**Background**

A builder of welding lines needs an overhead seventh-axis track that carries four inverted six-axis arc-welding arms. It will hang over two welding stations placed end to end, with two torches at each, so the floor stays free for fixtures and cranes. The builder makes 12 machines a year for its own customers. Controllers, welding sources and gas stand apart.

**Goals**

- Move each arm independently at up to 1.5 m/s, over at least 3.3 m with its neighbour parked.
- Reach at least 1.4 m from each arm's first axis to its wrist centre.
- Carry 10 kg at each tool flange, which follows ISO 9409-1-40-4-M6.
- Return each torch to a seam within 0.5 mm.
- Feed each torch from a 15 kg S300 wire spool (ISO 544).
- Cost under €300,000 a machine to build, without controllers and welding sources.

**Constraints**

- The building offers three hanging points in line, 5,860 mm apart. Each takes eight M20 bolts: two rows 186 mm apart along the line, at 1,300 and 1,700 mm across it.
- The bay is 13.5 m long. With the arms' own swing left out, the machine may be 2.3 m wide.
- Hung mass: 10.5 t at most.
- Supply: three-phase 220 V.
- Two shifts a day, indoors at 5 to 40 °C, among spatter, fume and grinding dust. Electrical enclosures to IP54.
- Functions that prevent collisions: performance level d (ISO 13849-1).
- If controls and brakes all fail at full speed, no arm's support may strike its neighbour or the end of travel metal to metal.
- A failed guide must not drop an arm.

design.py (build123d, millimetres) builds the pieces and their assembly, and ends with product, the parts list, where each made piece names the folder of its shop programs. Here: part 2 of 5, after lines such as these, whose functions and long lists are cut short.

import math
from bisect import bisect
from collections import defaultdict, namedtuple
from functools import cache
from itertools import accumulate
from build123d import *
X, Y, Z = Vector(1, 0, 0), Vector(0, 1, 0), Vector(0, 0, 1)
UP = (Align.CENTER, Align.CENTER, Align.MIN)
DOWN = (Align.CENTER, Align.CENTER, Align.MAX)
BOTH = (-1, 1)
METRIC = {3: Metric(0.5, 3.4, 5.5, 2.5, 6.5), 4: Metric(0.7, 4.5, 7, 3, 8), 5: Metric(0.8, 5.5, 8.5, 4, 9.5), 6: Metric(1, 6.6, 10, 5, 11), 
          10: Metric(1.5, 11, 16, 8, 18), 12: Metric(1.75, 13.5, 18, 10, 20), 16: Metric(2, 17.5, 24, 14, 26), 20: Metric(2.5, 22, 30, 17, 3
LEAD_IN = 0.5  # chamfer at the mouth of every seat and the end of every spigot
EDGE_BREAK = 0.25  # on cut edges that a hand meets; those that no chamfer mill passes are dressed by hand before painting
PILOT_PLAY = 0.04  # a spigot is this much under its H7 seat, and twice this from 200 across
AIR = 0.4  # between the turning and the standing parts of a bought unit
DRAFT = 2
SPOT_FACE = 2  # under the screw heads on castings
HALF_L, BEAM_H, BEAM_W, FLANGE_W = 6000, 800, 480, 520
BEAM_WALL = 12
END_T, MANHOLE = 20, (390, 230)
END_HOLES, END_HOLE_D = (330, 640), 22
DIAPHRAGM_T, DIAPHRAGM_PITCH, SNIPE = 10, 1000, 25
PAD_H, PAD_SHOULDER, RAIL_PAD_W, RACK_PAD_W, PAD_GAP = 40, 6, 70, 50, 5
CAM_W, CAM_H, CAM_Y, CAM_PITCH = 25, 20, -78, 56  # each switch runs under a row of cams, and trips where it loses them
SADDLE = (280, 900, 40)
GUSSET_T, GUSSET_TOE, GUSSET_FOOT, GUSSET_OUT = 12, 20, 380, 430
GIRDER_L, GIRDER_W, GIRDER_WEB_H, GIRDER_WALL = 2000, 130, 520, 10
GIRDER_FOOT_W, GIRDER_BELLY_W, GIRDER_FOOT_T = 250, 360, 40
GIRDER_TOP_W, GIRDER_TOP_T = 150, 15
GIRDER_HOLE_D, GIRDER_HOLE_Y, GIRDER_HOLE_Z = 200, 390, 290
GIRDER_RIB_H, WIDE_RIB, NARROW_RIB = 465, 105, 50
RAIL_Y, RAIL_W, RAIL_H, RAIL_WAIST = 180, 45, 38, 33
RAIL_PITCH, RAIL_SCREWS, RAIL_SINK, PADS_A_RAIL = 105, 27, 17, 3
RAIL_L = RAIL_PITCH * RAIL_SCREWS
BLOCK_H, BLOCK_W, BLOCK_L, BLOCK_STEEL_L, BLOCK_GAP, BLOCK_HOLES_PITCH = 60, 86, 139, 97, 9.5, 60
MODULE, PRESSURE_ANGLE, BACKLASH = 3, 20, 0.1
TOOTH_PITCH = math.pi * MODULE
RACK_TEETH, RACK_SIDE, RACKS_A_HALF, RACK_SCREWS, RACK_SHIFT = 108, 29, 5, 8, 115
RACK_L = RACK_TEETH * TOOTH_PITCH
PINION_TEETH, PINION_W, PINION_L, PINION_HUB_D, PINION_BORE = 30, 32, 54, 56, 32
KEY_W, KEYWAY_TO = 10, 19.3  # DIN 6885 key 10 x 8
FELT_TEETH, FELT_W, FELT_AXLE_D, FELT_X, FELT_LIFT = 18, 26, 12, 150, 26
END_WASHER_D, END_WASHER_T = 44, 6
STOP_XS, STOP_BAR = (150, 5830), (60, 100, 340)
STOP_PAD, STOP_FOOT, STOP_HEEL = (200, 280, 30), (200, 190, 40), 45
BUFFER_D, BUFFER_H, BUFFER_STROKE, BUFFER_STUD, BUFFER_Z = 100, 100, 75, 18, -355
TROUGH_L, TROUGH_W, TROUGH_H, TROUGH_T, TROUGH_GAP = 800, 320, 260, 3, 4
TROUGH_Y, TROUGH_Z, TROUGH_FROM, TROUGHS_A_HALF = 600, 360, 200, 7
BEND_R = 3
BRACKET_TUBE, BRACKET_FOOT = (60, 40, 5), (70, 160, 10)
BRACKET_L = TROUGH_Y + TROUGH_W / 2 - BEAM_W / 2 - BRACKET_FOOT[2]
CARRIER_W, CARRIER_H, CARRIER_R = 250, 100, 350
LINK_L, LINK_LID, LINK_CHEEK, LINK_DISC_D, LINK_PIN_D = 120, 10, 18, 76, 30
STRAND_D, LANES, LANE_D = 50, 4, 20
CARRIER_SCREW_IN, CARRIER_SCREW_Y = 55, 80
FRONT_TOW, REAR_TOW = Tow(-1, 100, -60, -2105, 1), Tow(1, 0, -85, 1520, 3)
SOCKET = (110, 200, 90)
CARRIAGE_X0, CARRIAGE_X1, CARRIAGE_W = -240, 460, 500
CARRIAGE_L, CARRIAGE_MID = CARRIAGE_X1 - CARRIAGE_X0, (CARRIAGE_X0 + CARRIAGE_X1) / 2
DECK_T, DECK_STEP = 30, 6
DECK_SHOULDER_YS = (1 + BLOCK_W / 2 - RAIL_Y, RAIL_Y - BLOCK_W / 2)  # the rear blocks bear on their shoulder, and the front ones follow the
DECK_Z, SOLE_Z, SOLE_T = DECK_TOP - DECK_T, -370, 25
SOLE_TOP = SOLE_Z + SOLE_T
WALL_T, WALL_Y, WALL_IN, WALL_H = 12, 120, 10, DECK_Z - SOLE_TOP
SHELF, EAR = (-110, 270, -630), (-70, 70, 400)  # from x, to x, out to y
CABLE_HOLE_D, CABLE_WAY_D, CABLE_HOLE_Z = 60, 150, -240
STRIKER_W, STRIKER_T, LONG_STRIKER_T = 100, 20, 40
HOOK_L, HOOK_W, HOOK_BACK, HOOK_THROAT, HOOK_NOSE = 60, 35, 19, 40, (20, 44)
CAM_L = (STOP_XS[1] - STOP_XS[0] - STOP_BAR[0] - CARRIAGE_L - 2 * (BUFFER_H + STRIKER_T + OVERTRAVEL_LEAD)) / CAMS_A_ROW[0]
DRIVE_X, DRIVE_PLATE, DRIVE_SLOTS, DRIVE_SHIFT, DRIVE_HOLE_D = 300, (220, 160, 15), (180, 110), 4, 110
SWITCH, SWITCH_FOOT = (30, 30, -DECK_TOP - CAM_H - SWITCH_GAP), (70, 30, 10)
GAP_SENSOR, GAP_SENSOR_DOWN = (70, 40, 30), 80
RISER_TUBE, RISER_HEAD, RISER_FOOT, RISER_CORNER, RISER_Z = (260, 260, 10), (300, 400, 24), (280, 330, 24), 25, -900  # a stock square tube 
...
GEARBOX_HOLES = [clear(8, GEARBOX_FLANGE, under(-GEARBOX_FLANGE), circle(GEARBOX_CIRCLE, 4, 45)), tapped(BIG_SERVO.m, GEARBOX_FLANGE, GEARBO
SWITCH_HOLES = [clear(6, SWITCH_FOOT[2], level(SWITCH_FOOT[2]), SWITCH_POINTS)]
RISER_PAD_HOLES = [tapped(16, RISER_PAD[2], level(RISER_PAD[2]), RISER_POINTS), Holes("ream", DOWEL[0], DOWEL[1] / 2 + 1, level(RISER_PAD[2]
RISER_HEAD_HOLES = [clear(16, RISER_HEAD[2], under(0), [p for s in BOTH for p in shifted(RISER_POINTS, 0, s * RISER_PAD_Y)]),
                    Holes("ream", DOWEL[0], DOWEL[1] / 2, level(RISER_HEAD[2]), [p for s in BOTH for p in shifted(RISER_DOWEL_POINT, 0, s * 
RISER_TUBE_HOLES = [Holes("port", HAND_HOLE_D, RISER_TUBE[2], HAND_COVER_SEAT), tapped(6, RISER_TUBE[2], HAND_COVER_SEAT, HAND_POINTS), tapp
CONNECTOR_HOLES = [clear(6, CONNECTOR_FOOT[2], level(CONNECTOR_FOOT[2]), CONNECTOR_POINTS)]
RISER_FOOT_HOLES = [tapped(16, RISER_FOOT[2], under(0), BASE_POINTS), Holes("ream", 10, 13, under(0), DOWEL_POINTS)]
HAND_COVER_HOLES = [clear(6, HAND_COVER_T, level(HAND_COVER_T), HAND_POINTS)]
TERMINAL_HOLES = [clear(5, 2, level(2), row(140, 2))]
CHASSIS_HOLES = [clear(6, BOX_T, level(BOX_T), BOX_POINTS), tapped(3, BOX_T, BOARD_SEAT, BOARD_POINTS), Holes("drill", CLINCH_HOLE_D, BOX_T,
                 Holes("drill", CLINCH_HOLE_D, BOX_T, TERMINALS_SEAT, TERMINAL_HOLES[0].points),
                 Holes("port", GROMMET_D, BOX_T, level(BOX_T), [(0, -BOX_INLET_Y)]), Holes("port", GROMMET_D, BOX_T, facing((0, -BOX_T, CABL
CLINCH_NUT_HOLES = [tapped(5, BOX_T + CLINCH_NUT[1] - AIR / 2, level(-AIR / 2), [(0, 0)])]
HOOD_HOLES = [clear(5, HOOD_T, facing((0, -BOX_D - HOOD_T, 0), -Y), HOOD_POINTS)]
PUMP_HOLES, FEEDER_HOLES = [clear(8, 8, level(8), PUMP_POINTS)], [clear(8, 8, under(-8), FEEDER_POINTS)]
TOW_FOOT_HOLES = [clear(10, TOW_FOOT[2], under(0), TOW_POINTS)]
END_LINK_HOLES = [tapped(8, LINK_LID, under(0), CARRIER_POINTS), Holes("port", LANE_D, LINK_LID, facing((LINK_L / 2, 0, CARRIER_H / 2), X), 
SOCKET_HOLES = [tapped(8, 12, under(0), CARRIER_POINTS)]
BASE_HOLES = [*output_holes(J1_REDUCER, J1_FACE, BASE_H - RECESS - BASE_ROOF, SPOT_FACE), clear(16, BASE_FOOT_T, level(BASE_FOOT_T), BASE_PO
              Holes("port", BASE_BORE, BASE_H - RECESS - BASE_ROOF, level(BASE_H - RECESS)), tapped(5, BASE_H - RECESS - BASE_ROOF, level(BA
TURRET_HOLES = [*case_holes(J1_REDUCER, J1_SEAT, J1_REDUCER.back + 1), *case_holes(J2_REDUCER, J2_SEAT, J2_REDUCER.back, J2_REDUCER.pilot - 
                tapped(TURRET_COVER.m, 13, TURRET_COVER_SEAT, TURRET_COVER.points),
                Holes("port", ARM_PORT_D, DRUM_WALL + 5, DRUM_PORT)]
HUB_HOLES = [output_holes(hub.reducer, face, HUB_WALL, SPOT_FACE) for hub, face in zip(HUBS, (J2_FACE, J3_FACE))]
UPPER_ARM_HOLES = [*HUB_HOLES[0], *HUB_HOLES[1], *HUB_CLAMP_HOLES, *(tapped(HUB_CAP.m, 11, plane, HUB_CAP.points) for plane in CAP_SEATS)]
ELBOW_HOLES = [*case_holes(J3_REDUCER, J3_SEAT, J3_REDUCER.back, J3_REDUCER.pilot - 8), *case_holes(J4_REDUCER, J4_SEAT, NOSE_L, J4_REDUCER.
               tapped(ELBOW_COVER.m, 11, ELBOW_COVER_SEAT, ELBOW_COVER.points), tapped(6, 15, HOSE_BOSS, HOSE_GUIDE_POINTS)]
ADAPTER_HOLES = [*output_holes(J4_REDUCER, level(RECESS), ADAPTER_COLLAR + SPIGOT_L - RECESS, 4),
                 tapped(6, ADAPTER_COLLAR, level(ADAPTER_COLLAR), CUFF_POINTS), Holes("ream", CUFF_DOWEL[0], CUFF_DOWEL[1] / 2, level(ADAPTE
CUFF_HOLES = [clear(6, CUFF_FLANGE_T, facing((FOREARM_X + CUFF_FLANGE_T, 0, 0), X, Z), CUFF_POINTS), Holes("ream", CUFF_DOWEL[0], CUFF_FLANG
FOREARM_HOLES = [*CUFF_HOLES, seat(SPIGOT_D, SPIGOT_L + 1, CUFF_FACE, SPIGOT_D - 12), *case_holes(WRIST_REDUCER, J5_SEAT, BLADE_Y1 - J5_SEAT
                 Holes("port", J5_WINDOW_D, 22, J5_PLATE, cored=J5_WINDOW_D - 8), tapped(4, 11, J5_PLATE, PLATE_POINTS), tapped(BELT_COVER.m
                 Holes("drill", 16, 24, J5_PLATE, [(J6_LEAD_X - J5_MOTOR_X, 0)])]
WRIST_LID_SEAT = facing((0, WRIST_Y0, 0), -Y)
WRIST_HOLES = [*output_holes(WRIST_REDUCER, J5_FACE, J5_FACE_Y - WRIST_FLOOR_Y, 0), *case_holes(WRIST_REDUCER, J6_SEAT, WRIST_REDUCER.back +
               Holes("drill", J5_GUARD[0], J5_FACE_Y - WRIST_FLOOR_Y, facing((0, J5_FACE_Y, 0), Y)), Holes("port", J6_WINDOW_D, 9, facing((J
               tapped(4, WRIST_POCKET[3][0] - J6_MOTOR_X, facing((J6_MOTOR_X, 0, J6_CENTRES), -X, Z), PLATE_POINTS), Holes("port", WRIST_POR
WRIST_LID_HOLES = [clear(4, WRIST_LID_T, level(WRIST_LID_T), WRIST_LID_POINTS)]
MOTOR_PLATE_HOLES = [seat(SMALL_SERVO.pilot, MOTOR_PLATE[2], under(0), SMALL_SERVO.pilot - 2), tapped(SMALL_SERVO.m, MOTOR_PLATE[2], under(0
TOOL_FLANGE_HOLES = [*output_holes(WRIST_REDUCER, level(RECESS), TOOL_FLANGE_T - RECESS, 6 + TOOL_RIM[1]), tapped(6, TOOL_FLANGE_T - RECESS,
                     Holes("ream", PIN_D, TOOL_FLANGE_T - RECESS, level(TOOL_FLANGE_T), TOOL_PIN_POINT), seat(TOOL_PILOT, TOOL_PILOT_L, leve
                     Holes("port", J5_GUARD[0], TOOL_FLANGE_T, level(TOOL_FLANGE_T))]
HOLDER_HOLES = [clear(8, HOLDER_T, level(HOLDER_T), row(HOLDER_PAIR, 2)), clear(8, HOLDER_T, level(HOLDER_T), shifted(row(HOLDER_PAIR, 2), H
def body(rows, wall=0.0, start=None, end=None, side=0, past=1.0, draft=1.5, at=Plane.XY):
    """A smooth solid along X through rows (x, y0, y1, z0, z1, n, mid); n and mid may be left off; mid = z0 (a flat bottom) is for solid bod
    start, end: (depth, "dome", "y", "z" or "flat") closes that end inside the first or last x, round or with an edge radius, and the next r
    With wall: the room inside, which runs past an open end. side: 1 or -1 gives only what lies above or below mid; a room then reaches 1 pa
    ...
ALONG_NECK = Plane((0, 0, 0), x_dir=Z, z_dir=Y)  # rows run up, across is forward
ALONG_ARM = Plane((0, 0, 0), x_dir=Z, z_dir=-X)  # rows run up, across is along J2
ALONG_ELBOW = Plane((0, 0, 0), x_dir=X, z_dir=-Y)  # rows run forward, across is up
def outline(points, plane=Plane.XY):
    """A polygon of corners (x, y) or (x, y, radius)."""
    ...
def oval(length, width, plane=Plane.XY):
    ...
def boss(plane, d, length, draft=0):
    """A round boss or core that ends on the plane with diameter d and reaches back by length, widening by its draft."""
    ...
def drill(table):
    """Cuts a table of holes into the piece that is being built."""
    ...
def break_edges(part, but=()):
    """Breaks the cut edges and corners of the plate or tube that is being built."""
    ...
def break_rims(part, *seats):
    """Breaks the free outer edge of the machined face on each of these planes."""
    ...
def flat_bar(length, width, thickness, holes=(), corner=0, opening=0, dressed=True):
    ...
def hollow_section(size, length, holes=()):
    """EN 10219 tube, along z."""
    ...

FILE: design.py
def gear_outline(teeth, backlash):
    """Involute spur gear with a tooth on +x."""
    pitch, pressure = MODULE * teeth / 2, math.radians(PRESSURE_ANGLE)
    base, root, tip = pitch * math.cos(pressure), pitch - 1.25 * MODULE, pitch + MODULE
    radii = [max(base, root) + (tip - max(base, root)) * (k / 5) ** 1.5 for k in range(6)]

    def half(r):
        roll = math.acos(min(base / r, 1))
        return (TOOTH_PITCH / 2 - backlash) / (2 * pitch) + math.tan(pressure) - pressure - math.tan(roll) + roll

    def polar(r, angle):
        return r * math.cos(angle), r * math.sin(angle)

    step = 2 * math.pi / teeth
    with BuildSketch() as gear:
        with BuildLine():
            for a in (k * step for k in range(teeth)):
                for s in BOTH:
                    Spline(*(polar(r, a + s * half(r)) for r in radii))
                    Line(polar(root, a + s * half(base)), polar(base, a + s * half(base)))
                ThreePointArc(polar(tip, a - half(tip)), polar(tip, a), polar(tip, a + half(tip)))
                ThreePointArc(polar(root, a + half(base)), polar(root, a + step / 2), polar(root, a + step - half(base)))
        make_face()
    return gear.sketch


# Beam and girders


def make_beam_flange():
    return flat_bar(HALF_L, FLANGE_W, BEAM_WALL, dressed=False)


def make_beam_web():
    return flat_bar(HALF_L, BEAM_H - 2 * BEAM_WALL, BEAM_WALL, BEAM_WEB_HOLES, dressed=False)


def make_diaphragm():
    with BuildPart() as plate:
        with BuildSketch() as plan:
            Rectangle(BEAM_W - 2 * BEAM_WALL, BEAM_H - 2 * BEAM_WALL)
            chamfer(plan.vertices(), SNIPE)
            SlotOverall(*MANHOLE, rotation=90, mode=Mode.SUBTRACT)
        extrude(amount=DIAPHRAGM_T)
    return plate.part


def make_end_plate():
    with BuildPart() as plate:
        with BuildSketch():
            Rectangle(FLANGE_W, BEAM_H)
            SlotOverall(*MANHOLE, rotation=90, mode=Mode.SUBTRACT)
            with Locations(*corners(*END_HOLES)):
                Circle(END_HOLE_D / 2, mode=Mode.SUBTRACT)
        extrude(amount=END_T)
        break_edges(plate)
    return plate.part


def shouldered_pad(length, width, seated, holes):
    """What is seated on it, so wide, bears sideways on the shoulder at -y."""
    with BuildPart() as pad:
        Box(length, width, PAD_H + PAD_SHOULDER, align=UP)
        with Locations((0, -seated / 2, PAD_H)):
            Box(length, width, PAD_SHOULDER, align=(Align.CENTER, Align.MIN, Align.MIN), mode=Mode.SUBTRACT)
        drill(holes)
    return pad.part


def make_rail_pad():
    return shouldered_pad(RAIL_L / PADS_A_RAIL - PAD_GAP, RAIL_PAD_W, RAIL_W, RAIL_PAD_HOLES)


def make_rack_pad():
    return shouldered_pad(round(RACK_L - PAD_GAP), RACK_PAD_W, RACK_SIDE, RACK_PAD_HOLES)


def make_switch_cam():
    return flat_bar(CAM_L, CAM_W, CAM_H, dressed=False)


def make_saddle():
    return flat_bar(*SADDLE, SADDLE_HOLES)


def make_beam_gusset():
    web, edge, soffit = BEAM_W / 2, FLANGE_W / 2 + GUSSET_T, BEAM_H - BEAM_WALL - SNIPE
    with BuildPart() as plate:
        extrude(outline([(web, GUSSET_FOOT), (web + GUSSET_TOE, GUSSET_FOOT), (GUSSET_OUT, BEAM_H - GUSSET_TOE), (GUSSET_OUT, BEAM_H), (edge + SNIPE, BEAM_H), (web, soffit)]), GUSSET_T)
        break_edges(plate)
    return plate.part


def make_girder_sole():
    return flat_bar(*SADDLE, GIRDER_SOLE_HOLES)


def make_girder_foot():
    belly, end = SADDLE[1] / 2 + WALL_IN, GIRDER_L / 2
    flare = belly + (GIRDER_BELLY_W - GIRDER_FOOT_W) / 2
    side = [(GIRDER_FOOT_W / 2, -end), (GIRDER_FOOT_W / 2, -flare, 40), (GIRDER_BELLY_W / 2, -belly), (GIRDER_BELLY_W / 2, belly), (GIRDER_FOOT_W / 2, flare, 40), (GIRDER_FOOT_W / 2, end)]
    with BuildPart() as plate:
        extrude(outline(side + [(-x, -y, *r) for x, y, *r in side]), GIRDER_FOOT_T)
        drill(GIRDER_FOOT_HOLES)
        break_edges(plate)
    return plate.part


def make_girder_web():
    with BuildPart() as plate:
        with BuildSketch():
            Rectangle(GIRDER_L, GIRDER_WEB_H, align=(Align.CENTER, Align.MIN))
            with Locations(*row(2 * GIRDER_HOLE_Y, 2, GIRDER_HOLE_Z)):
                Circle(GIRDER_HOLE_D / 2, mode=Mode.SUBTRACT)
        extrude(amount=GIRDER_WALL)
        break_edges(plate)
    return plate.part


def make_girder_end():
    return flat_bar(GIRDER_W - 2 * GIRDER_WALL, GIRDER_WEB_H, GIRDER_WALL)


def make_girder_top():
    return flat_bar(GIRDER_TOP_W, GIRDER_L, GIRDER_TOP_T)


def girder_rib(width):
    with BuildPart() as plate:
        extrude(outline([(WALL_IN, 0), (width, 0), (width, GUSSET_TOE), (GUSSET_T, GIRDER_RIB_H), (0, GIRDER_RIB_H), (0, WALL_IN)]), GUSSET_T)
        break_edges(plate)
    return plate.part


def make_wide_rib():
    return girder_rib(WIDE_RIB)


def make_narrow_rib():
    return girder_rib(NARROW_RIB)


def make_bracket_foot():
    return flat_bar(*BRACKET_FOOT)


def make_bracket_arm():
    return hollow_section(BRACKET_TUBE, BRACKET_L, BRACKET_HOLES)


def make_trough():
    out, inner = TROUGH_W / 2, TROUGH_W / 2 - TROUGH_T
    side = [(out, 0, BEND_R + TROUGH_T), (out, TROUGH_H), (inner, TROUGH_H), (inner, TROUGH_T, BEND_R)]
    with BuildPart() as trough:
        extrude(outline(side + [(-y, *rest) for y, *rest in side[::-1]], Plane.YZ), (TROUGH_L - TROUGH_GAP) / 2, both=True)
        ends, lips = trough.faces().filter_by(Plane.YZ), trough.edges().filter_by(Axis.X).group_by(Axis.Z)[-1]
        chamfer(ends.edges() + lips, EDGE_BREAK)
        drill(TROUGH_HOLES)
    return trough.part


def make_stop_pad():
    return flat_bar(*STOP_PAD, STOP_PAD_HOLES)


def make_stop_foot():
    return flat_bar(*STOP_FOOT, STOP_FOOT_HOLES)


def make_stop_bar():
    return flat_bar(*STOP_BAR, STOP_BAR_HOLES)


def make_rack():
    """Lies on z = 0 with its teeth toward +y; it ends in half a gap, so that lengths butt."""
    lean, pitch_line = math.tan(math.radians(PRESSURE_ANGLE)), RACK_SIDE / 2 - MODULE
    half = [(TOOTH_PITCH / 4 + BACKLASH / 2 + h * lean, pitch_line + h) for h in (-1.25 * MODULE, MODULE)]
    teeth = [(x + s * u, v) for x, _ in row(TOOTH_PITCH, RACK_TEETH + 1) for s in BOTH for u, v in half[::s]][2:-2]
    ends = [(RACK_L / 2, half[0][1]), (RACK_L / 2, -RACK_SIDE / 2), (-RACK_L / 2, -RACK_SIDE / 2), (-RACK_L / 2, half[0][1])]
    with BuildPart() as rack:
        extrude(outline(teeth + ends), RACK_SIDE)
        drill(RACK_HOLES)
    return rack.part


def rail_section(play):
    w, n, h = RAIL_W / 2 + play, RAIL_WAIST / 2 + play, RAIL_H
    side = [(w, 0), (w, h * 0.45), (n, h * 0.58), (n, h * 0.68), (w, h * 0.8), (w, h * 0.95 + play), (w - h * 0.05, h + play)]
    return outline(side + [(-y, z) for y, z in side[::-1]], Plane.YZ)


def make_rail():
    with BuildPart() as rail:
        extrude(rail_section(0), RAIL_L / 2, both=True)
        drill(RAIL_HOLES)
    return rail.part


def make_guide_block():
    with BuildPart() as block:
        with Locations((0, 0, BLOCK_GAP)):
            Box(BLOCK_STEEL_L, BLOCK_W, BLOCK_H - BLOCK_GAP, align=UP)
            Box(BLOCK_L, BLOCK_W - 3, BLOCK_H - BLOCK_GAP - 2, align=UP)  # end caps and seals
        extrude(rail_section(0.05), BLOCK_L / 2, both=True, mode=Mode.SUBTRACT)
        drill(BLOCK_HOLES)
    return block.part


def make_buffer_plate():
    with BuildPart() as plate:
        Cylinder(BUFFER_D / 2, 4, align=UP)
        Cylinder(8, BUFFER_STUD, align=DOWN)
    return plate.part


def make_buffer_rubber():
    with BuildPart() as rubber:
        with Locations((0, 0, BUFFER_H)):
            Cylinder(BUFFER_D / 2, BUFFER_H - 4, align=DOWN)
        fillet(rubber.edges().sort_by(Axis.Z)[-1], 12)
    return rubber.part


def make_carrier_end():
    """End link of the energy chain, which leaves toward +x, with threaded inserts and a wall that grips the cables."""
    with BuildPart() as link:
        Box(LINK_L, CARRIER_W, CARRIER_H, align=UP)
        fillet(link.edges().filter_by(Axis.X), LINK_LID / 2)
        with Locations((-LINK_LID, 0, CARRIER_H / 2)):
            Box(LINK_L, CARRIER_W - 2 * LINK_CHEEK, CARRIER_H - 2 * LINK_LID, mode=Mode.SUBTRACT)
        with BuildSketch(*(facing((LINK_LID, s * CARRIER_W / 2, CARRIER_H / 2), Y * s) for s in BOTH)):  # its pivots
            Circle(LINK_DISC_D / 2)
            Circle(LINK_PIN_D / 2, mode=Mode.SUBTRACT)
        extrude(amount=-LINK_CHEEK / 4, mode=Mode.SUBTRACT)
        drill(END_LINK_HOLES)
    return link.part


def make_supply_socket():
    with BuildPart() as socket:
        Box(*SOCKET, align=UP)
        fillet(socket.edges().filter_by(Axis.Z), 10)
        drill(SOCKET_HOLES)
    return socket.part


# Carriage


def make_deck():
    with BuildPart() as plate:
        with BuildSketch():
            with Locations((CARRIAGE_MID, 0)):
                Rectangle(CARRIAGE_L, CARRIAGE_W)
            with Locations((DRIVE_X, 0)):
                Circle(DRIVE_HOLE_D / 2, mode=Mode.SUBTRACT)
        extrude(amount=DECK_T)
        with Locations(*((CARRIAGE_MID, y + math.copysign(CARRIAGE_W / 2, y), DECK_T) for y in DECK_SHOULDER_YS)):  # seats of the guide blocks
            Box(CARRIAGE_L, CARRIAGE_W, DECK_STEP, align=DOWN, mode=Mode.SUBTRACT)
        roots = plate.edges().filter_by(Axis.X).group_by(Axis.Z)[1].sort_by(Axis.Y)[1:-1]
        break_edges(plate, but=roots)
        drill(DECK_HOLES)
    return plate.part


def make_sole():
    edge = CARRIAGE_W / 2
    with BuildPart() as plate:
        extrude(outline([(CARRIAGE_X0, -edge), (SHELF[0], -edge, 20), (SHELF[0], SHELF[2], 20), (SHELF[1], SHELF[2], 20), (SHELF[1], -edge, 20), (CARRIAGE_X1, -edge),
                         (CARRIAGE_X1, edge), (EAR[1], edge, 20), (EAR[1], EAR[2], 10), (EAR[0], EAR[2], 10), (EAR[0], edge, 20), (CARRIAGE_X0, edge)]), SOLE_T)
        with BuildSketch():
            Circle(CABLE_WAY_D / 2)
            with Locations((0, BOX_Y - BOX_INLET_Y)):
                Circle(GROMMET_D / 2 + 2 * GROMMET_LIP)
            with Locations((DRIVE_X, 0)):  # the drive goes in through here
                RectangleRounded(DRIVE_PLATE[0] + 10, DRIVE_PLATE[1] + 10, 15)
            with Locations(*BLOCK_POINTS):  # a straight driver reaches the blocks' screws
                Circle(13)
        extrude(amount=SOLE_T, mode=Mode.SUBTRACT)
        drill(SOLE_HOLES)
        break_edges(plate)
    return plate.part


def make_side_wall():
    with BuildPart() as plate:
        with BuildSketch():
            with Locations((CARRIAGE_MID, WALL_H / 2)):
                Rectangle(CARRIAGE_L - 2 * (WALL_IN + WALL_T), WALL_H)
            with Locations((0, CABLE_HOLE_Z - SOLE_TOP)):
                Circle(GROMMET_D / 2, mode=Mode.SUBTRACT)
        extrude(amount=WALL_T)
    return plate.part


def make_end_wall():
    return flat_bar(CARRIAGE_W - 2 * WALL_IN, WALL_H, WALL_T)


def make_carriage_rib():
    width = CARRIAGE_W / 2 - WALL_IN - WALL_Y
    with BuildPart() as plate:
        extrude(outline([(WALL_T, 0), (width, 0), (width, WALL_H), (WALL_T, WALL_H), (0, WALL_H - WALL_T), (0, WALL_T)]), WALL_T)
        break_edges(plate)
    return plate.part


def make_short_striker():
    return flat_bar(STRIKER_W, STRIKER_W, STRIKER_T)


def make_long_striker():
    """Lies on the edges of deck and sole, and carries the buffer that meets the neighbour's."""
    return flat_bar(STRIKER_W, LONG_STRIKER_L, LONG_STRIKER_T, LONG_STRIKER_HOLES)


def make_catch_hook():
    """Reaches over the edge of the beam's bottom flange without touching it."""
    low, high = (z - DECK_Z for z in HOOK_NOSE)
    throat = HOOK_W - HOOK_BACK
    with BuildPart() as hook:
        extrude(outline([(0, 0), (low - HOOK_THROAT, 0), (low - HOOK_THROAT, throat), (low, throat), (low, 0), (high, 0), (high, HOOK_W), (0, HOOK_W)], Plane.YZ), HOOK_L / 2, both=True)
        drill(HOOK_HOLES)
    return hook.part


def make_drive_plate():
    with BuildPart() as plate:
        with BuildSketch():
            RectangleRounded(*DRIVE_PLATE[:2], 12)
            with Locations(*corners(*DRIVE_SLOTS)):  # the mesh is set along these slots
                SlotCenterToCenter(DRIVE_SHIFT, METRIC[10].clear, rotation=90, mode=Mode.SUBTRACT)
        extrude(amount=DRIVE_PLATE[2])
        drill(DRIVE_PLATE_HOLES)
    return plate.part


def make_pinion():
    with BuildPart() as pinion:
        Cylinder(PINION_HUB_D / 2, PINION_L - PINION_W, align=UP)
        extrude(level(PINION_L - PINION_W) * gear_outline(PINION_TEETH, BACKLASH), PINION_W, dir=Z)
        drill([seat(PINION_BORE, PINION_L, under(0))])
        Box(KEYWAY_TO, KEY_W, PINION_L, align=(Align.MIN, Align.CENTER, Align.MIN), mode=Mode.SUBTRACT)
    return pinion.part


def make_end_washer():
    with BuildPart() as washer:
        Cylinder(END_WASHER_D / 2, END_WASHER_T, align=UP)
        Hole(METRIC[12].clear / 2)
    return washer.part


def make_felt_pinion():
    with BuildPart() as felt:
        extrude(gear_outline(FELT_TEETH, 3 * BACKLASH), FELT_W, dir=Z)
        Hole(FELT_AXLE_D / 2 + 0.05)
    return felt.part


def make_felt_axle():
    with BuildPart() as axle:
        Cylinder(5, 14, align=DOWN)
        with BuildSketch():
            RegularPolygon(8.5, 6, major_radius=False)
        extrude(amount=FELT_LIFT - 0.2)
        Cylinder(FELT_AXLE_D / 2, FELT_LIFT + FELT_W + 1, align=UP)
        with Locations((0, 0, FELT_LIFT + FELT_W + 0.2)):
            Cylinder(9, 2, align=UP)
    return axle.part

def make_position_switch():
    with BuildPart() as switch:
        Box(*SWITCH, align=UP)
        fillet(switch.edges().filter_by(Axis.Z), 5)
        Box(*SWITCH_FOOT, align=UP)
        drill(SWITCH_HOLES)
    return switch.part


def make_gap_sensor():
    """Looks along +y at the neighbour's end wall."""
    with BuildPart() as sensor:
        Box(*GAP_SENSOR, align=UP)
        fillet(sensor.edges().filter_by(Axis.Z), 4)
        drill([Holes("port", 18, 1, facing((0, GAP_SENSOR[1] / 2, GAP_SENSOR[2] / 2), Y), row(22, 2)), *GAP_SENSOR_HOLES])
    return sensor.part


def make_arm_socket():
    """Its plug comes from +y, and is held by a lever at each end."""
    with BuildPart() as socket:
        Box(*CONNECTOR, align=UP)
        fillet(socket.edges().filter_by(Axis.Y), 6)
        Box(*CONNECTOR_FOOT, align=UP)
        with Locations((0, CONNECTOR[1] / 2, CONNECTOR[2] / 2)), GridLocations(CONNECTOR[0] + 3, 1, 2, 1):
            Box(3, 30, 14)
        drill(CONNECTOR_HOLES)
    return socket.part


def make_arm_plug():
    with BuildPart() as hood:
        with Locations((0, CONNECTOR[1], CONNECTOR[2] / 2)):
            Box(*CONNECTOR[:2], CONNECTOR[2] - 2)
        fillet(hood.edges().filter_by(Axis.Y), 6)
    return hood.part


def make_riser_pad():
    return flat_bar(*RISER_PAD, RISER_PAD_HOLES)


def make_riser_head():
    return flat_bar(*RISER_HEAD, RISER_HEAD_HOLES, corner=RISER_CORNER, opening=CABLE_WAY_D)


def make_riser_tube():
    return hollow_section(RISER_TUBE, RISER_L, RISER_TUBE_HOLES)


def make_riser_foot():
    return flat_bar(*RISER_FOOT, RISER_FOOT_HOLES, corner=RISER_CORNER, opening=CABLE_WAY_D)


def make_hand_cover():
    with BuildPart() as cover:
        Cylinder(HAND_COVER_D / 2, HAND_COVER_T, align=UP)
        drill(HAND_COVER_HOLES)
    return cover.part


def chassis_section(wall):
    big = BEND_R + BOX_T
    low = [(0, 0, big), (-BOX_D, 0, big), (-BOX_D, BOX_LIP), (wall - BOX_D, BOX_LIP), (wall - BOX_D, wall, BEND_R), (-wall, wall, BEND_R)]
    return outline(low + [(y, BOX_H - z, *r) for y, z, *r in low[::-1]], Plane.YZ)


def make_box_chassis():
    """Back, floor and roof of the junction box, with a lip for the hood at each front edge."""
    with BuildPart() as chassis:
        extrude(chassis_section(BOX_T), BOX_W / 2 - BEND_R, both=True)
        drill(CHASSIS_HOLES)
    return chassis.part


def make_box_gasket():
    """Runs round an edge of the chassis, drawn as it is before the hood squeezes it."""
    with BuildPart() as gasket:
        extrude(chassis_section(GASKET_W), GASKET_T / 2, both=True)
    return gasket.part


def make_filter_mat():
    return flat_bar(*FILTER_MAT, corner=5, dressed=False)


def make_box_hood():
    inner, out = BOX_W / 2, BOX_W / 2 + HOOD_T
    side = [(out, -BOX_D - HOOD_T, BEND_R + HOOD_T), (out, 0), (inner, 0), (inner, -BOX_D, BEND_R)]
    with BuildPart() as hood:
        extrude(outline(side + [(-x, *rest) for x, *rest in side[::-1]]), BOX_H)
        with BuildSketch(Plane.YZ):
            with Locations(*((-BOX_D / 2, z) for z in VENT_ZS)):
                SlotOverall(*VENT)
        extrude(amount=out, both=True, mode=Mode.SUBTRACT)
        vents = [edge for face in hood.faces().filter_by(Plane.YZ) for wire in face.inner_wires() for edge in wire.edges()]
        ends = [edge for n in (0, -1) for edge in hood.edges().group_by(Axis.Z)[n]]
        chamfer([*vents, *ends, *hood.edges().filter_by(Axis.Z).group_by(Axis.Y)[-1]], EDGE_BREAK)
        drill(HOOD_HOLES)
    return hood.part


def make_grommet(hole, lip, leads):
    """Grips a panel whose face lies on z = 0, and seals round each lead (x, y, diameter)."""
    r, half = (hole + AIR) / 2, BOX_T / 2
    side = [(r, half), (r + lip, half), (r + lip, half + lip, 0.8 * lip), (0, half + lip)]
    with BuildPart() as grommet:
        revolve(outline([(x, s * z - half, *corner) for s in BOTH for x, z, *corner in side[::s]], Plane.XZ), Axis.Z)
        drill([Holes("port", d, BOX_T + 2 * lip, level(lip), [(x, y)]) for x, y, d in leads])
    return grommet.part


def make_clinch_nut():
    """Pressed in from behind a panel whose face lies on z = 0."""
    with BuildPart() as nut:
        with Locations((0, 0, -BOX_T)):
            Cylinder(CLINCH_HOLE_D / 2 + PILOT_PLAY, BOX_T - AIR / 2, align=UP)
            Cylinder(CLINCH_NUT[0] / 2, CLINCH_NUT[1], align=DOWN)
        drill(CLINCH_NUT_HOLES)
    return nut.part


def make_earth_lug():
    with BuildPart() as lug:
        with BuildSketch(), Locations((0, EARTH_LUG[0] / 4)):
            SlotCenterToCenter(EARTH_LUG[0] / 2, EARTH_LUG[0], rotation=90)
        extrude(amount=1)
        add(boss(EARTH_BARREL, 2 * EARTH_BARREL.origin.Z - AIR, EARTH_LUG[0]))
        Hole(METRIC[6].clear / 2)
    return lug.part


def make_sleeve(hole, bore, length):
    """Rubber lining of a cable port, drawn as it is before the hole squeezes it."""
    with BuildPart() as sleeve:
        Cylinder(hole / 2 + SQUEEZE, length)
        if bore:
            Hole(bore / 2)
        fillet(sleeve.edges().filter_by(GeomType.CIRCLE), 2 * SQUEEZE)
    return sleeve.part


def make_cable_tie():
    """Goes round the tow post and the four cables on its -x side."""
    length, width, corner = POST_TUBE[0] / 2 + POST_CABLE_X + CABLE_PITCH + LANE_D / 2, POST_TUBE[1], 2 * POST_TUBE[2]
    with BuildPart() as tie:
        with BuildSketch(), Locations(((POST_TUBE[0] - length) / 2, 0)):
            RectangleRounded(length + 2 * TIE_T, width + 2 * TIE_T, corner + TIE_T)
            RectangleRounded(length, width, corner, mode=Mode.SUBTRACT)
        extrude(amount=TIE_W)
    return tie.part


def make_limit_board():
    return flat_bar(*BOARD, [Holes("drill", BOARD_HOLE_D, BOARD[2], level(BOARD[2]), BOARD_POINTS)], dressed=False)


def make_terminal_rail():
    """Six-pole plug-in terminals on a 35 mm rail (EN 60715)."""
    with BuildPart() as terminals:
        Box(156, 35, 2, align=UP)
        with Locations(level(2)), GridLocations(TERMINALS[0], 1, TERMINAL_COUNT, 1):
            Box(TERMINALS[0] - AIR, *TERMINALS[1:], align=UP)
        drill(TERMINAL_HOLES)
    return terminals.part


def make_standoff():
    with BuildPart() as standoff:
        with BuildSketch():
            RegularPolygon(2.75, 6, major_radius=False)
        extrude(amount=STANDOFF_H)
        Cylinder(1.5, STANDOFF_STUD, align=DOWN)
        drill([tapped(3, 7, level(STANDOFF_H), [(0, 0)])])
    return standoff.part


def make_grease_pump():
    with BuildPart() as pump:
        Box(*PUMP, align=UP)
        fillet(pump.edges().filter_by(Axis.Z), 10)
        Box(PUMP[0] - 30, PUMP[1] + 50, 8, align=UP)
        drill(PUMP_HOLES)
    return pump.part


def make_grease_reservoir():
    r, top = RESERVOIR[0] / 2, RESERVOIR[1]
    with BuildPart() as reservoir:
        revolve(outline([(0, 0), (r - 12, 0), (r - 12, 14), (r - 3, 14), (r - 3, top - 40), (r, top - 40), (r, top, 12), (0, top)], Plane.XZ), Axis.Z)
    return reservoir.part


def make_feeder_case():
    with BuildPart() as case:
        Box(*FEEDER, align=DOWN)
        fillet(case.edges().filter_by(Axis.X).group_by(Axis.Z)[0], 40)
        Box(FEEDER[0] + 54, 154, 8, align=DOWN)
        drill(FEEDER_HOLES)
    return case.part


def make_feeder_drive():
    """Gear motor on one side of the case, and the roller block that wraps round its front."""
    side, front, low = FEEDER[0] / 2, -FEEDER[1] / 2, -FEEDER[2]
    with BuildPart() as drive:
        with Locations((side, 0, low)):
            Box(60, 110, 120, align=(Align.MIN, Align.CENTER, Align.MIN))
        fillet(drive.edges().filter_by(Axis.X), 25)
        with Locations((side + 42, 0, low + 100)):
            Cylinder(40, 240, align=UP)
        extrude(outline([(side, -30), (side, front), (-side + 30, front), (-side + 30, front - 30, 12), (side + 6, front - 30, 12), (side + 6, -30)], level(low + 60)), 130)
    return drive.part


def make_spool_case():
    """Hangs from its foot, with the lid toward +x and the wire's outlet toward -y."""
    with BuildPart() as case:
        with Locations((0, 0, -SPOOL_DOWN)):
            Cylinder(SPOOL_D / 2, SPOOL_W, rotation=(0, 90, 0))
        fillet(case.edges().filter_by(GeomType.CIRCLE), 15)
        with BuildSketch(facing((SPOOL_W / 2, 0, -SPOOL_DOWN), X)):  # seam of the lid
            Circle(SPOOL_D / 2 - 16)
            Circle(SPOOL_D / 2 - 18, mode=Mode.SUBTRACT)
        extrude(amount=-2, mode=Mode.SUBTRACT)
        Box(80, 80, SPOOL_DOWN, align=DOWN)
        Box(FEEDER[0] + 54, 154, 8, align=DOWN)
        add(boss(facing((0, -SPOOL_D / 2, -WIRE_DOWN), -Y), SPOOL_NOZZLE_D, SPOOL_D / 2))
        drill(FEEDER_HOLES)
    return case.part


def make_tow_foot():
    return flat_bar(*TOW_FOOT, TOW_FOOT_HOLES)


def make_tow_arm():
    return hollow_section(TOW_ARM_TUBE, TOW_ARM_L)


def make_tow_post():
    return hollow_section(POST_TUBE, POST_Z1 - POST_Z0)


def tow_head_holes(tow):
    return [clear(8, TOW_HEAD_T, facing((tow.moving, tow.side * TROUGH_Y, 0), -Z), CARRIER_POINTS)]


def tow_head(tow):
    """Reaches from the post under the carrier's moving end."""
    x0, x1, x2 = tow.moving - CARRIER_SCREW_IN, tow.moving + CARRIER_SCREW_IN, tow.post + POST_TUBE[0] / 2 + WALL_IN
    y0, y1, y2 = (tow.side * y for y in (TROUGH_Y - CARRIER_W / 2, POST_Y - POST_TUBE[1], POST_Y + POST_TUBE[1] / 2 + WALL_IN))
    with BuildPart() as plate:
        extrude(outline([(x0, y0, 10), (x1, y0, 10), (x1, y1, 15), (x2, y1, 10), (x2, y2, 10), (x0, y2, 60)]), TOW_HEAD_T)
        break_edges(plate)
        drill(tow_head_holes(tow))
    return plate.part


def make_front_tow_head():
    return tow_head(FRONT_TOW)


def make_rear_tow_head():
    return tow_head(REAR_TOW)


# Arm castings: each is its skin less its room; mouths are the openings that the core passes through


@cache
def base_skin():
    with BuildPart() as skin:
        with BuildSketch():
            RectangleRounded(BASE_SIDE, BASE_SIDE, BASE_CORNER)
        extrude(amount=BASE_FOOT_T, taper=DRAFT)
        toe = BASE_D0 / 2 + 7
        revolve(outline([(0, 0), (toe, 0), (toe, BASE_FOOT_T), (BASE_D0 / 2, BASE_FOOT_T, 6), (BASE_D1 / 2, BASE_H), (0, BASE_H)], Plane.XZ), Axis.Z)
    return skin.part


@cache
def base_room():
    with BuildPart() as room:
        revolve(outline([(0, 0), (BASE_D0 / 2 - BASE_WALL + 4, 0), (BASE_D1 / 2 - BASE_WALL + 4, BASE_ROOF, 10), (0, BASE_ROOF)], Plane.XZ), Axis.Z)
    return room.part


def make_base():
    with BuildPart() as base:
        add(base_skin())
        add(base_room(), mode=Mode.SUBTRACT)
        drill(BASE_HOLES)
    return base.part


@cache
def turret_skin():
    top = J1_SEAT_Z + DISC_T
    middle = oval(DRUM_L, DRUM_W, facing((SHOULDER_OUT, 0, DRUM_Z), Y, Z))
    with BuildPart() as skin:
        extrude(middle, DRUM_Y1, taper=DRAFT)
        fillet(skin.edges().group_by(Axis.Y)[-1], DRUM_EDGE)
        extrude(oval(DRUM_L, DRUM_W, TURRET_COVER_SEAT.offset(DRUM_Y0)), -DRUM_Y0, taper=DRAFT)
        add(boss(J2_SEAT, J2_REDUCER.flange + 6, J2_SEAT_Y, DRAFT))
        add(body(NECK, at=ALONG_NECK))
        revolve(outline([(0, J1_SEAT_Z), (DISC_D / 2, J1_SEAT_Z), (DISC_D / 2, top, 5), (0, top + DISC_CROWN)], Plane.XZ), Axis.Z)
    return skin.part


def turret_mouths(beyond=2):
    with BuildPart() as side:
        extrude(oval(DRUM_L - 2 * DRUM_RIM, DRUM_W - 2 * DRUM_RIM, TURRET_COVER_SEAT.offset(-DRUM_RIM)), DRUM_RIM + beyond, taper=DRAFT)
    return [side.part, boss(J2_SEAT.offset(beyond), J2_REDUCER.pilot - 10, J2_REDUCER.back + 4 + beyond, DRAFT), boss(facing((-beyond, 0, NECK_PORT_Z), -X), NECK_PORT_D, 60 + beyond)]


@cache
def turret_room():
    with BuildPart() as room:
        extrude(oval(DRUM_L - 2 * DRUM_WALL, DRUM_W - 2 * DRUM_WALL, TURRET_COVER_SEAT.offset(2 - DRUM_RIM)), DRUM_Y0 - DRUM_Y1 + DRUM_RIM - 2 + DRUM_FLOOR)
        fillet(room.edges().filter_by(Axis.Y, reverse=True), 6)
        add(body(NECK_ROOM, at=ALONG_NECK))
        add(boss(J2_SEAT, J2_REDUCER.flange + 6, J2_REDUCER.back), mode=Mode.SUBTRACT)
    return room.part


def make_turret():
    with BuildPart() as turret:
        add(turret_skin())
        for hollow in (turret_room(), *turret_mouths()):
            add(hollow, mode=Mode.SUBTRACT)
        with BuildSketch(level(J1_SEAT_Z)), Locations((J1_WINDOW_X, 0)):  # for the J1 motor and the cables
            RectangleRounded(*J1_WINDOW)
        extrude(amount=J1_WINDOW_DEPTH, mode=Mode.SUBTRACT)
        drill(TURRET_HOLES)
    return turret.part


@cache
def upper_arm_skin():
    with BuildPart() as skin:
        add(body(UPPER_ARM, at=ALONG_ARM, **UPPER_ARM_ENDS))
        for hub, plane in zip(HUBS, CAP_SEATS):
            add(boss(plane, HUB_D, hub.cap - hub.face + RECESS))
    return skin.part


def upper_arm_mouths(beyond=2):
    ports = [boss(facing((0, HUBS[0].face - beyond, z), -Y), ARM_PORT_D, 70 + beyond) for z in ARM_PORT_ZS]
    return ports + [boss(plane.offset(beyond), HUB_MOUTH, HUB_RIM + 10 + beyond) for plane in CAP_SEATS]


@cache
def upper_arm_room():
    face, floor = HUBS[0].face, HUBS[0].face + HUB_WALL
    web = [(HUB_MOUTH / 2, face), (HUB_MOUTH / 2, floor), (HUB_D / 2, floor + HUB_WEB_RISE), (HUB_WEB_R, floor + HUB_WEB_RISE), (HUB_WEB_TOE_R, face)]
    with BuildPart() as room:
        add(body(UPPER_ARM, IRON_WALL, at=ALONG_ARM, **UPPER_ARM_ENDS))
        for hub, plane in zip(HUBS, CAP_SEATS):
            add(boss(facing((0, hub.face + HUB_WALL, hub.z), Y), HUB_D - 4, HUB_WALL), mode=Mode.SUBTRACT)
            add(boss(plane, HUB_D - 4, HUB_RIM), mode=Mode.SUBTRACT)
        revolve(outline(web), Axis.Y, mode=Mode.SUBTRACT)
    return room.part


def make_upper_arm():
    with BuildPart() as arm:
        add(upper_arm_skin())
        for hollow in (upper_arm_room(), *upper_arm_mouths()):
            add(hollow, mode=Mode.SUBTRACT)
        break_rims(arm, *CAP_SEATS, *(recess.plane for _, recess, _ in HUB_HOLES))
        drill(UPPER_ARM_HOLES)
    return arm.part


@cache
def elbow_skin():
    with BuildPart() as skin:
        add(body(ELBOW, at=ALONG_ELBOW, **ELBOW_ENDS))
        add(boss(J3_SEAT, J3_REDUCER.flange + 6, J3_SEAT_Y, DRAFT))
        add(boss(ELBOW_COVER_SEAT, ELBOW_COVER_D + 2, -ELBOW_COVER_Y, DRAFT))
        add(boss(J4_SEAT, NOSE_D, NOSE_L))
        add(boss(HOSE_BOSS, HOSE_BOSS_D, 30, DRAFT))
        add(Solid.make_cone(NOSE_D / 2, NOSE_D / 2 - 20, 50, facing((J4_SEAT_X - NOSE_L, 0, ELBOW_OFFSET), -X, Z)))
    return skin.part


def elbow_mouths(beyond=2):
    return [boss(J3_SEAT.offset(beyond), J3_REDUCER.pilot - 10, J3_REDUCER.back + 4 + beyond, DRAFT),
            boss(ELBOW_COVER_SEAT.offset(beyond), ELBOW_MOUTH - 2 * beyond * math.tan(math.radians(DRAFT)), 30 + beyond, DRAFT),
            boss(J4_SEAT.offset(beyond), J4_REDUCER.pilot - 8, NOSE_L + 20 + beyond),
            boss(ELBOW_PORT.offset(20 + beyond), ARM_PORT_D, 65 + beyond),
            boss(ELBOW_WINDOW.offset(10 + beyond), ARM_PORT_D - 2 * (10 + beyond) * math.tan(math.radians(DRAFT)), 25 + beyond, DRAFT)]


@cache
def elbow_room():
    with BuildPart() as room:
        add(body(ELBOW, IRON_WALL, at=ALONG_ELBOW, **ELBOW_ENDS))
        add(boss(J3_SEAT, J3_REDUCER.flange + 2, J3_REDUCER.back), mode=Mode.SUBTRACT)
        add(boss(ELBOW_COVER_SEAT, ELBOW_COVER_D, 18), mode=Mode.SUBTRACT)
        add(boss(J4_SEAT, 2 * NOSE_D, NOSE_L - 4), mode=Mode.SUBTRACT)
    return room.part


def make_elbow():
    with BuildPart() as elbow:
        add(elbow_skin())
        for hollow in (elbow_room(), *elbow_mouths()):
            add(hollow, mode=Mode.SUBTRACT)
        break_rims(elbow, J3_SEAT, J4_SEAT, ELBOW_COVER_SEAT)
        drill(ELBOW_HOLES)
    return elbow.part


def make_forearm_adapter():
    r, top = (SPIGOT_D - PILOT_PLAY) / 2, ADAPTER_COLLAR + SPIGOT_L
    with BuildPart() as adapter:
        revolve(outline([(ADAPTER_BORE / 2, 0), (ADAPTER_D / 2, 0), (ADAPTER_D / 2, ADAPTER_COLLAR), (r, ADAPTER_COLLAR), (r, top - 1), (r - 1, top), (ADAPTER_BORE / 2, top)], Plane.XZ), Axis.Z)
        break_rims(adapter, under(0), level(ADAPTER_COLLAR))
        drill(ADAPTER_HOLES)
    return adapter.part


@cache
def forearm_skin():
    with BuildPart() as skin:
        extrude(oval(BLADE_L, BLADE_W, BELT_COVER_SEAT), J5_SEAT_Y - BLADE_Y1)
        add(body(FOREARM))
        revolve(outline([(FOREARM_X, 0), (FOREARM_X, CUFF_D / 2), (FOREARM_X + CUFF_L, CUFF_D / 2, 20), (FOREARM_X + CUFF_L + 20, CUFF_D / 2 - 10), (FOREARM_X + CUFF_L + 20, 0)]), Axis.X)
        add(boss(CUFF_FACE, ADAPTER_D, CUFF_FLANGE_T))
    return skin.part


def forearm_mouths(beyond=2):
    return [boss(CUFF_FACE.offset(beyond), SPIGOT_D - 12, 36 + beyond), boss(J5_PLATE.offset(beyond), J5_WINDOW_D - 8, 30 + beyond),
            boss(FOREARM_WINDOW.offset(10 + beyond), ARM_PORT_D, 25 + beyond)]


@cache
def forearm_room():
    return body(FOREARM_ROOM)


def make_forearm():
    with BuildPart() as forearm:
        add(forearm_skin())
        for hollow in (forearm_room(), *forearm_mouths()):
            add(hollow, mode=Mode.SUBTRACT)
        with BuildSketch(CUFF_HOLES[0].plane):  # run-out behind the flange
            Circle(ADAPTER_D / 2)
            Circle(CUFF_NECK_D / 2, mode=Mode.SUBTRACT)
        extrude(amount=CUFF_NECK_L, mode=Mode.SUBTRACT)
        break_rims(forearm, CUFF_FACE, CUFF_HOLES[0].plane, BELT_COVER_SEAT, J5_SEAT)
        drill(FOREARM_HOLES)
    return forearm.part


def make_wrist_housing():
    with BuildPart() as housing:
        extrude(outline(WRIST, WRIST_LID_SEAT), WRIST_Y0 - J5_FACE_Y - RECESS)
        extrude(outline(WRIST_POCKET, WRIST_LID_SEAT), WRIST_Y0 - WRIST_FLOOR_Y, mode=Mode.SUBTRACT)
        drill(WRIST_HOLES)
    return housing.part


def make_wrist_lid():
    with BuildPart() as lid:
        extrude(outline(WRIST), WRIST_LID_T)
        drill(WRIST_LID_HOLES)
    return lid.part


def make_motor_plate():
    with BuildPart() as plate:
        with BuildSketch():
            RectangleRounded(*MOTOR_PLATE[:2], 8)
            with Locations(*PLATE_POINTS):  # the belt is tightened along these slots
                SlotCenterToCenter(BELT_SHIFT, METRIC[4].clear, mode=Mode.SUBTRACT)
        extrude(amount=MOTOR_PLATE[2])
        drill(MOTOR_PLATE_HOLES)
    return plate.part

def make_tool_flange():
    with BuildPart() as flange:
        Cylinder(TOOL_FLANGE_D / 2, TOOL_FLANGE_T - TOOL_RIM[1], align=UP)
        chamfer(flange.edges().filter_by(GeomType.CIRCLE), LEAD_IN)
        Cylinder((TOOL_RIM[0] - PILOT_PLAY / 2) / 2, TOOL_FLANGE_T, align=UP)
        chamfer(flange.edges().group_by(Axis.Z)[-1], LEAD_IN)
        drill(TOOL_FLANGE_HOLES)
    return flange.part


def guard_tube(seat_d, length):
    r = (seat_d - AIR) / 2
    with BuildPart() as tube:
        Cylinder(seat_d / 2 + GUARD_RIM[0], GUARD_RIM[1], align=UP)
        Cylinder(r, length, align=DOWN)
        Hole(r - GUARD_WALL)
        fillet(tube.edges().filter_by(GeomType.CIRCLE).group_by(SortBy.RADIUS)[0], LEAD_IN)
    return tube.part


def make_j1_guard_tube():
    return guard_tube(*J1_GUARD)


def make_j4_guard_tube():
    return guard_tube(*J4_GUARD)


def make_guard_tube():
    return guard_tube(*J5_GUARD)


def cover_holes(cover):
    return [clear(cover.m, COVER_SEAT + SPOT_FACE, level(COVER_SEAT + SPOT_FACE), cover.points, SPOT_FACE)]


def cover_skin(cover, inset=0):
    """The crown with a niche at each screw; inset by the wall, it is the room inside."""
    straight, width, floor = (cover.length - cover.width) / 2, cover.niche + 2 * inset, 0 if inset else COVER_SEAT + SPOT_FACE
    with BuildPart() as skin:
        extrude(oval(cover.length - 2 * inset, cover.width - 2 * inset), cover.height - inset, taper=cover.draft)
        fillet(skin.edges().group_by(Axis.Z)[-1], cover.radius - inset)
        for x, y in cover.points:
            out = Vector(x - min(max(x, -straight), straight), y).normalized()
            extrude(oval(3 * width, width, facing(Vector(x, y, floor) + out * width, Z, out)), cover.height, taper=-cover.draft, mode=Mode.SUBTRACT)
    return skin.part


def crowned_cover(cover):
    with BuildPart() as shell:
        add(cover_skin(cover))
        add(cover_skin(cover, cover.wall), mode=Mode.SUBTRACT)
        drill(cover_holes(cover))
    return shell.part


def make_turret_cover():
    return crowned_cover(TURRET_COVER)


def make_hub_cap():
    return crowned_cover(HUB_CAP)


def make_elbow_cover():
    return crowned_cover(ELBOW_COVER)


def make_belt_cover():
    """Its faced rim is bedded on flange sealant."""
    return crowned_cover(BELT_COVER)


def make_torch_holder():
    with BuildPart() as holder:
        with BuildSketch(), Locations((HOLDER_L / 2, 0)):
            SlotCenterToCenter(HOLDER_L + HOLDER_PAIR / 2, HOLDER_W)
            SlotCenterToCenter(HOLDER_L / 2, 18, mode=Mode.SUBTRACT)
        extrude(amount=HOLDER_T)
        drill(HOLDER_HOLES)
    return holder.part


# Bought units


def servo_holes(servo):
    return [clear(servo.m, servo.flange, under(-servo.flange), servo_points(servo))]


def rotor_profile(servo, air):
    """Encoder stub, brake disc, magnet drum between its journals, and shaft, from the back to the flange."""
    r, journal = ((d - PILOT_PLAY / 2) / 2 + air for d in (servo.shaft, servo.bearing[0]))
    drum, back = 0.26 * servo.side + air, servo.cap - servo.length
    collars = [(1.3 * drum, back + 8 - air, back + 12 + air), (drum, back + BRAKE_L + 4 - air, air - 2 * servo.flange)]
    steps = [p for out, z0, z1 in collars for p in ((journal, z0), (out, z0), (out, z1), (journal, z1))]
    return outline([(0, back + 1 - air), (journal, back + 1 - air), *steps, (journal, air), (r, air), (r, servo.shaft_l - LEAD_IN), (r - LEAD_IN, servo.shaft_l), (0, servo.shaft_l)], Plane.XZ)


def servo_bearing_places(servo):
    return [Pos(0, 0, z - servo.bearing[2]) for z in (-2, servo.cap - servo.length + BRAKE_L)]


def servo_section(servo, z):
    """A square whose corners are relieved for the screws."""
    relief = servo.circle - METRIC[servo.m].head - 2
    with BuildSketch(level(z)) as sketch:
        Rectangle(servo.side, servo.side)
        Rectangle(relief, relief, rotation=45, mode=Mode.INTERSECT)
    return sketch.sketch


def rotor_room(servo):
    """Cuts the room of a rotor and its bearings."""
    revolve(rotor_profile(servo, AIR / 4), Axis.Z, mode=Mode.SUBTRACT)
    with Locations(*servo_bearing_places(servo)):
        Cylinder(servo.bearing[1] / 2, servo.bearing[2], align=UP, mode=Mode.SUBTRACT)


@cache
def make_bearing(bore, outside, width):
    """Both rings, with a shield set back between them on each side."""
    ring, back = (outside - bore) / 7, width / 20
    side = [(bore / 2, 0), (bore / 2 + ring, 0), (bore / 2 + ring, back), (outside / 2 - ring, back), (outside / 2 - ring, 0), (outside / 2, 0)]
    with BuildPart() as bearing:
        revolve(outline(side + [(r, width - z) for r, z in side[::-1]], Plane.XZ), Axis.Z)
    return bearing.part


@cache
def make_lip_seal(bore, outside, width):
    """DIN 3760, open toward the grease on -z."""
    r0, r1, wall = bore / 2, outside / 2, width / 4
    with BuildPart() as seal:
        revolve(outline([(r0, 0), (r0 + wall, 0), (r0 + 1.5 * wall, width - wall), (r1 - wall, width - wall), (r1 - wall, 0), (r1, 0), (r1, width), (r0 + wall / 2, width)], Plane.XZ), Axis.Z)
    return seal.part


@cache
def make_servo_stator(servo):
    """Flange face on z = 0, shaft toward +z."""
    with BuildPart() as stator:
        extrude(servo_section(servo, 0), servo.cap + BRAKE_L - servo.length)
        with BuildSketch():
            RectangleRounded(servo.side, servo.side, servo.side / 10)
        extrude(amount=-servo.flange)
        Cylinder((servo.pilot - PILOT_PLAY) / 2, SERVO_PILOT_H, align=UP)
        rotor_room(servo)
        drill(servo_holes(servo))
    return stator.part


@cache
def make_servo_brake(servo):
    """Spring-set brake round the rotor's disc; it also holds the back bearing."""
    with BuildPart() as brake:
        extrude(servo_section(servo, servo.cap - servo.length), BRAKE_L)
        chamfer(brake.edges().group_by(Axis.Z)[-1], 1)
        rotor_room(servo)
    return brake.part


def key_top(shaft, key):
    return shaft / 2 + 0.4 * key


def keyway(shaft, key, length):
    """Cuts the way for a shaft's key, on -x."""
    Box(key_top(shaft, key) + 0.2, key, length, align=(Align.MAX, Align.CENTER, Align.MIN), mode=Mode.SUBTRACT)


@cache
def make_servo_rotor(servo):
    with BuildPart() as rotor:
        revolve(rotor_profile(servo, 0), Axis.Z)
        with BuildSketch(Plane.YZ), Locations((0, servo.shaft_l / 2 + 2)):  # DIN 6885 key
            SlotOverall(servo.shaft_l - 9, servo.key - PILOT_PLAY / 2, rotation=90)
        extrude(amount=-key_top(servo.shaft, servo.key))
    return rotor.part


def socket_mouth(servo):
    """The keyed socket for power, brake and encoder: straight on the small motor, and angled toward the flange on the others."""
    z = 0.625 * servo.cap - servo.length
    return facing((servo.side / 2, 0, z), X) if servo is SMALL_SERVO else facing(((servo.side + servo.socket + 1) / 2, 0, z + servo.socket))


@cache
def make_servo_encoder(servo):
    mouth = socket_mouth(servo)
    with BuildPart() as cap:
        with Locations((0, 0, -servo.length)):
            Cylinder(0.36 * servo.side, servo.cap, align=UP)
        chamfer(cap.edges().sort_by(Axis.Z)[0], servo.cap / 8)
        add(boss(mouth, servo.socket, 1.5 * servo.socket))
        if servo is not SMALL_SERVO:
            add(boss(facing(mouth.origin - Z * servo.socket, X), servo.socket - 2, mouth.origin.X))
    return cap.part


def reducer_holes(unit):
    motor = [tapped(unit.servo.m, 2 * unit.servo.m + 2, facing((unit.offset, 0, -unit.back), -Z), servo_points(unit.servo))] if unit.servo else []
    return [clear(unit.m, unit.flange_t, level(unit.flange_t), case_points(unit)), *motor]


def output_threads(unit):
    return [tapped(unit.out_m, 2 * unit.out_m - 1, level(unit.out_z), output_points(unit))]


def output_back(unit):
    return unit.out_z - 2 * unit.out_m - 4


def output_floor(unit):
    """A bearing that is smaller than the output sits on a journal behind it."""
    return output_back(unit) - unit.bearing[2] * (unit.bearing[0] < unit.out)


def motor_socket(servo, plane, depth):
    """The pilot seat of a motor, and the room of the hub that takes its shaft."""
    return [seat(servo.pilot, SERVO_PILOT_H + 0.5, plane), Holes("port", 1.8 * servo.shaft + AIR / 2, depth, plane)]


def input_socket(unit):
    return motor_socket(unit.servo, facing((unit.offset, 0, -unit.back), -Z), unit.back + output_back(unit)) if unit.servo else []


def reducer_nose(unit):
    return unit.circle - METRIC[unit.m].head - 3, unit.out_z - RECESS - 2


def output_rings(unit):
    """Height and sizes of the output's bearing and of the seal before it."""
    return {"bearing": (output_floor(unit), unit.bearing), "seal": (reducer_nose(unit)[1] - unit.seal[2], unit.seal)}


@cache
def make_reducer_case(unit):
    nose, top = reducer_nose(unit)
    with BuildPart() as case:
        Cylinder((unit.pilot - PILOT_PLAY * (1 + unit.pilot // 200)) / 2, unit.back, align=DOWN)
        chamfer(case.edges().sort_by(Axis.Z)[0], LEAD_IN)
        Cylinder(unit.flange / 2, unit.flange_t, align=UP)
        Cylinder(nose / 2, top, align=UP)
        for z, (_, outside, width) in output_rings(unit).values():
            add(boss(under(z), outside, width), mode=Mode.SUBTRACT)
        for z, d in ((output_floor(unit) - AIR / 4, unit.bearing[0]), (output_back(unit), unit.out)):
            add(boss(under(z), d + AIR / 2, unit.out_z - z), mode=Mode.SUBTRACT)
        drill(input_socket(unit))
        if unit.bore:
            Hole(unit.bore / 2 if unit.servo else HOLLOW_SHAFT_D / 2 + AIR / 4)
        drill(reducer_holes(unit))
    return case.part


def diamond_pin(plane):
    """The section of a pin that is relieved on both sides along x."""
    r, lean = (PIN_D - PILOT_PLAY / 2) / 2, math.tan(math.radians(PIN_FLANK))
    half = PIN_LAND / 2 + lean * math.sqrt(r ** 2 - (PIN_LAND / 2) ** 2)
    with BuildSketch(plane) as sketch:
        Circle(r)
        Polygon((half, 0), (0, half / lean), (-half, 0), (0, -half / lean), mode=Mode.INTERSECT)
    return sketch.sketch


@cache
def make_reducer_output(unit):
    with BuildPart() as output:
        with Locations((0, 0, unit.out_z)):
            Cylinder((unit.out - PILOT_PLAY) / 2, unit.out_z - output_back(unit) - AIR, align=DOWN)
            Cylinder((unit.bearing[0] - PILOT_PLAY) / 2, unit.out_z - output_floor(unit), align=DOWN)
        drill(input_socket(unit))
        chamfer(output.edges().sort_by(Axis.Z)[-1], LEAD_IN)
        if unit.bore:
            Hole(unit.bore / 2 if unit.servo else HOLLOW_SHAFT_D / 2 + AIR / 4)
        outward = Vector(*pin_point(unit))
        extrude(diamond_pin(facing(outward + Z * unit.out_z, Z, outward)), PIN_H)
        chamfer(output.edges().group_by(Axis.Z)[-1], LEAD_IN)
        drill(output_threads(unit))
    return output.part


@cache
def make_input_hub(servo, length):
    """The keyed hub of a reducer's input gear, from the motor's flange face."""
    with BuildPart() as hub:
        with Locations((0, 0, length)):
            Cylinder(0.9 * servo.shaft, length - SERVO_PILOT_H - AIR, align=DOWN)
        Cylinder(servo.shaft / 2, servo.shaft_l + 1, align=UP, mode=Mode.SUBTRACT)
        keyway(servo.shaft, servo.key, servo.shaft_l + 1)
    return hub.part


def make_reducer_input(unit):
    return make_input_hub(unit.servo, unit.back + output_back(unit) - AIR)


HOLLOW_SHAFT_END = J5_SEAT_Y - BLADE_Y1 - PULLEY_OFF - PULLEY_L


@cache
def make_hollow_shaft():
    with BuildPart() as shaft:
        with Locations((0, 0, HOLLOW_SHAFT_END)):
            Cylinder((HOLLOW_SHAFT_D - PILOT_PLAY / 2) / 2, WRIST_REDUCER.out_z - 1 - HOLLOW_SHAFT_END, align=UP)
        with Locations((0, 0, HOLLOW_SHAFT_END + PULLEY_L)):  # shoulder for the pulley
            Cylinder(HOLLOW_SHAFT_D / 2 + 4, -WRIST_REDUCER.back - AIR / 4 - HOLLOW_SHAFT_END - PULLEY_L, align=UP)
        with BuildSketch(Plane.YZ), Locations((0, HOLLOW_SHAFT_END + PULLEY_L / 2)):  # DIN 6885 key
            SlotOverall(PULLEY_L - 2, HOLLOW_SHAFT_KEY - PILOT_PLAY / 2, rotation=90)
        extrude(amount=-key_top(HOLLOW_SHAFT_D, HOLLOW_SHAFT_KEY))
        Hole(WRIST_REDUCER.bore / 2)
    return shaft.part


def gearbox_shaft_profile(air):
    shaft, end = (PINION_BORE - PILOT_PLAY / 2) / 2, GEARBOX_SHOULDER + PINION_L - 1
    return outline([(0, -60 - air), (42 + air, -60 - air), (42 + air, air - 20), (20 + air, air - 20), (20 + air, GEARBOX_SHOULDER), (shaft, GEARBOX_SHOULDER),
                    (shaft, end - 1), (shaft - 1, end), (0, end)], Plane.XZ)


def make_gearbox_case():
    with BuildPart() as case:
        Cylinder(GEARBOX_D / 2, GEARBOX_L, align=DOWN)
        with BuildSketch():
            RectangleRounded(GEARBOX_SIDE, GEARBOX_SIDE, 10)
        extrude(amount=-GEARBOX_FLANGE)
        with BuildSketch(GEARBOX_BACK):
            RectangleRounded(GEARBOX_D + 2, GEARBOX_D + 2, 10)
        extrude(amount=-GEARBOX_FLANGE)
        Cylinder((GEARBOX_PILOT - PILOT_PLAY) / 2, GEARBOX_NOSE, align=UP)
        revolve(gearbox_shaft_profile(AIR / 4), Axis.Z, mode=Mode.SUBTRACT)
        drill(motor_socket(BIG_SERVO, GEARBOX_BACK, GEARBOX_L - 60) + GEARBOX_HOLES)
    return case.part
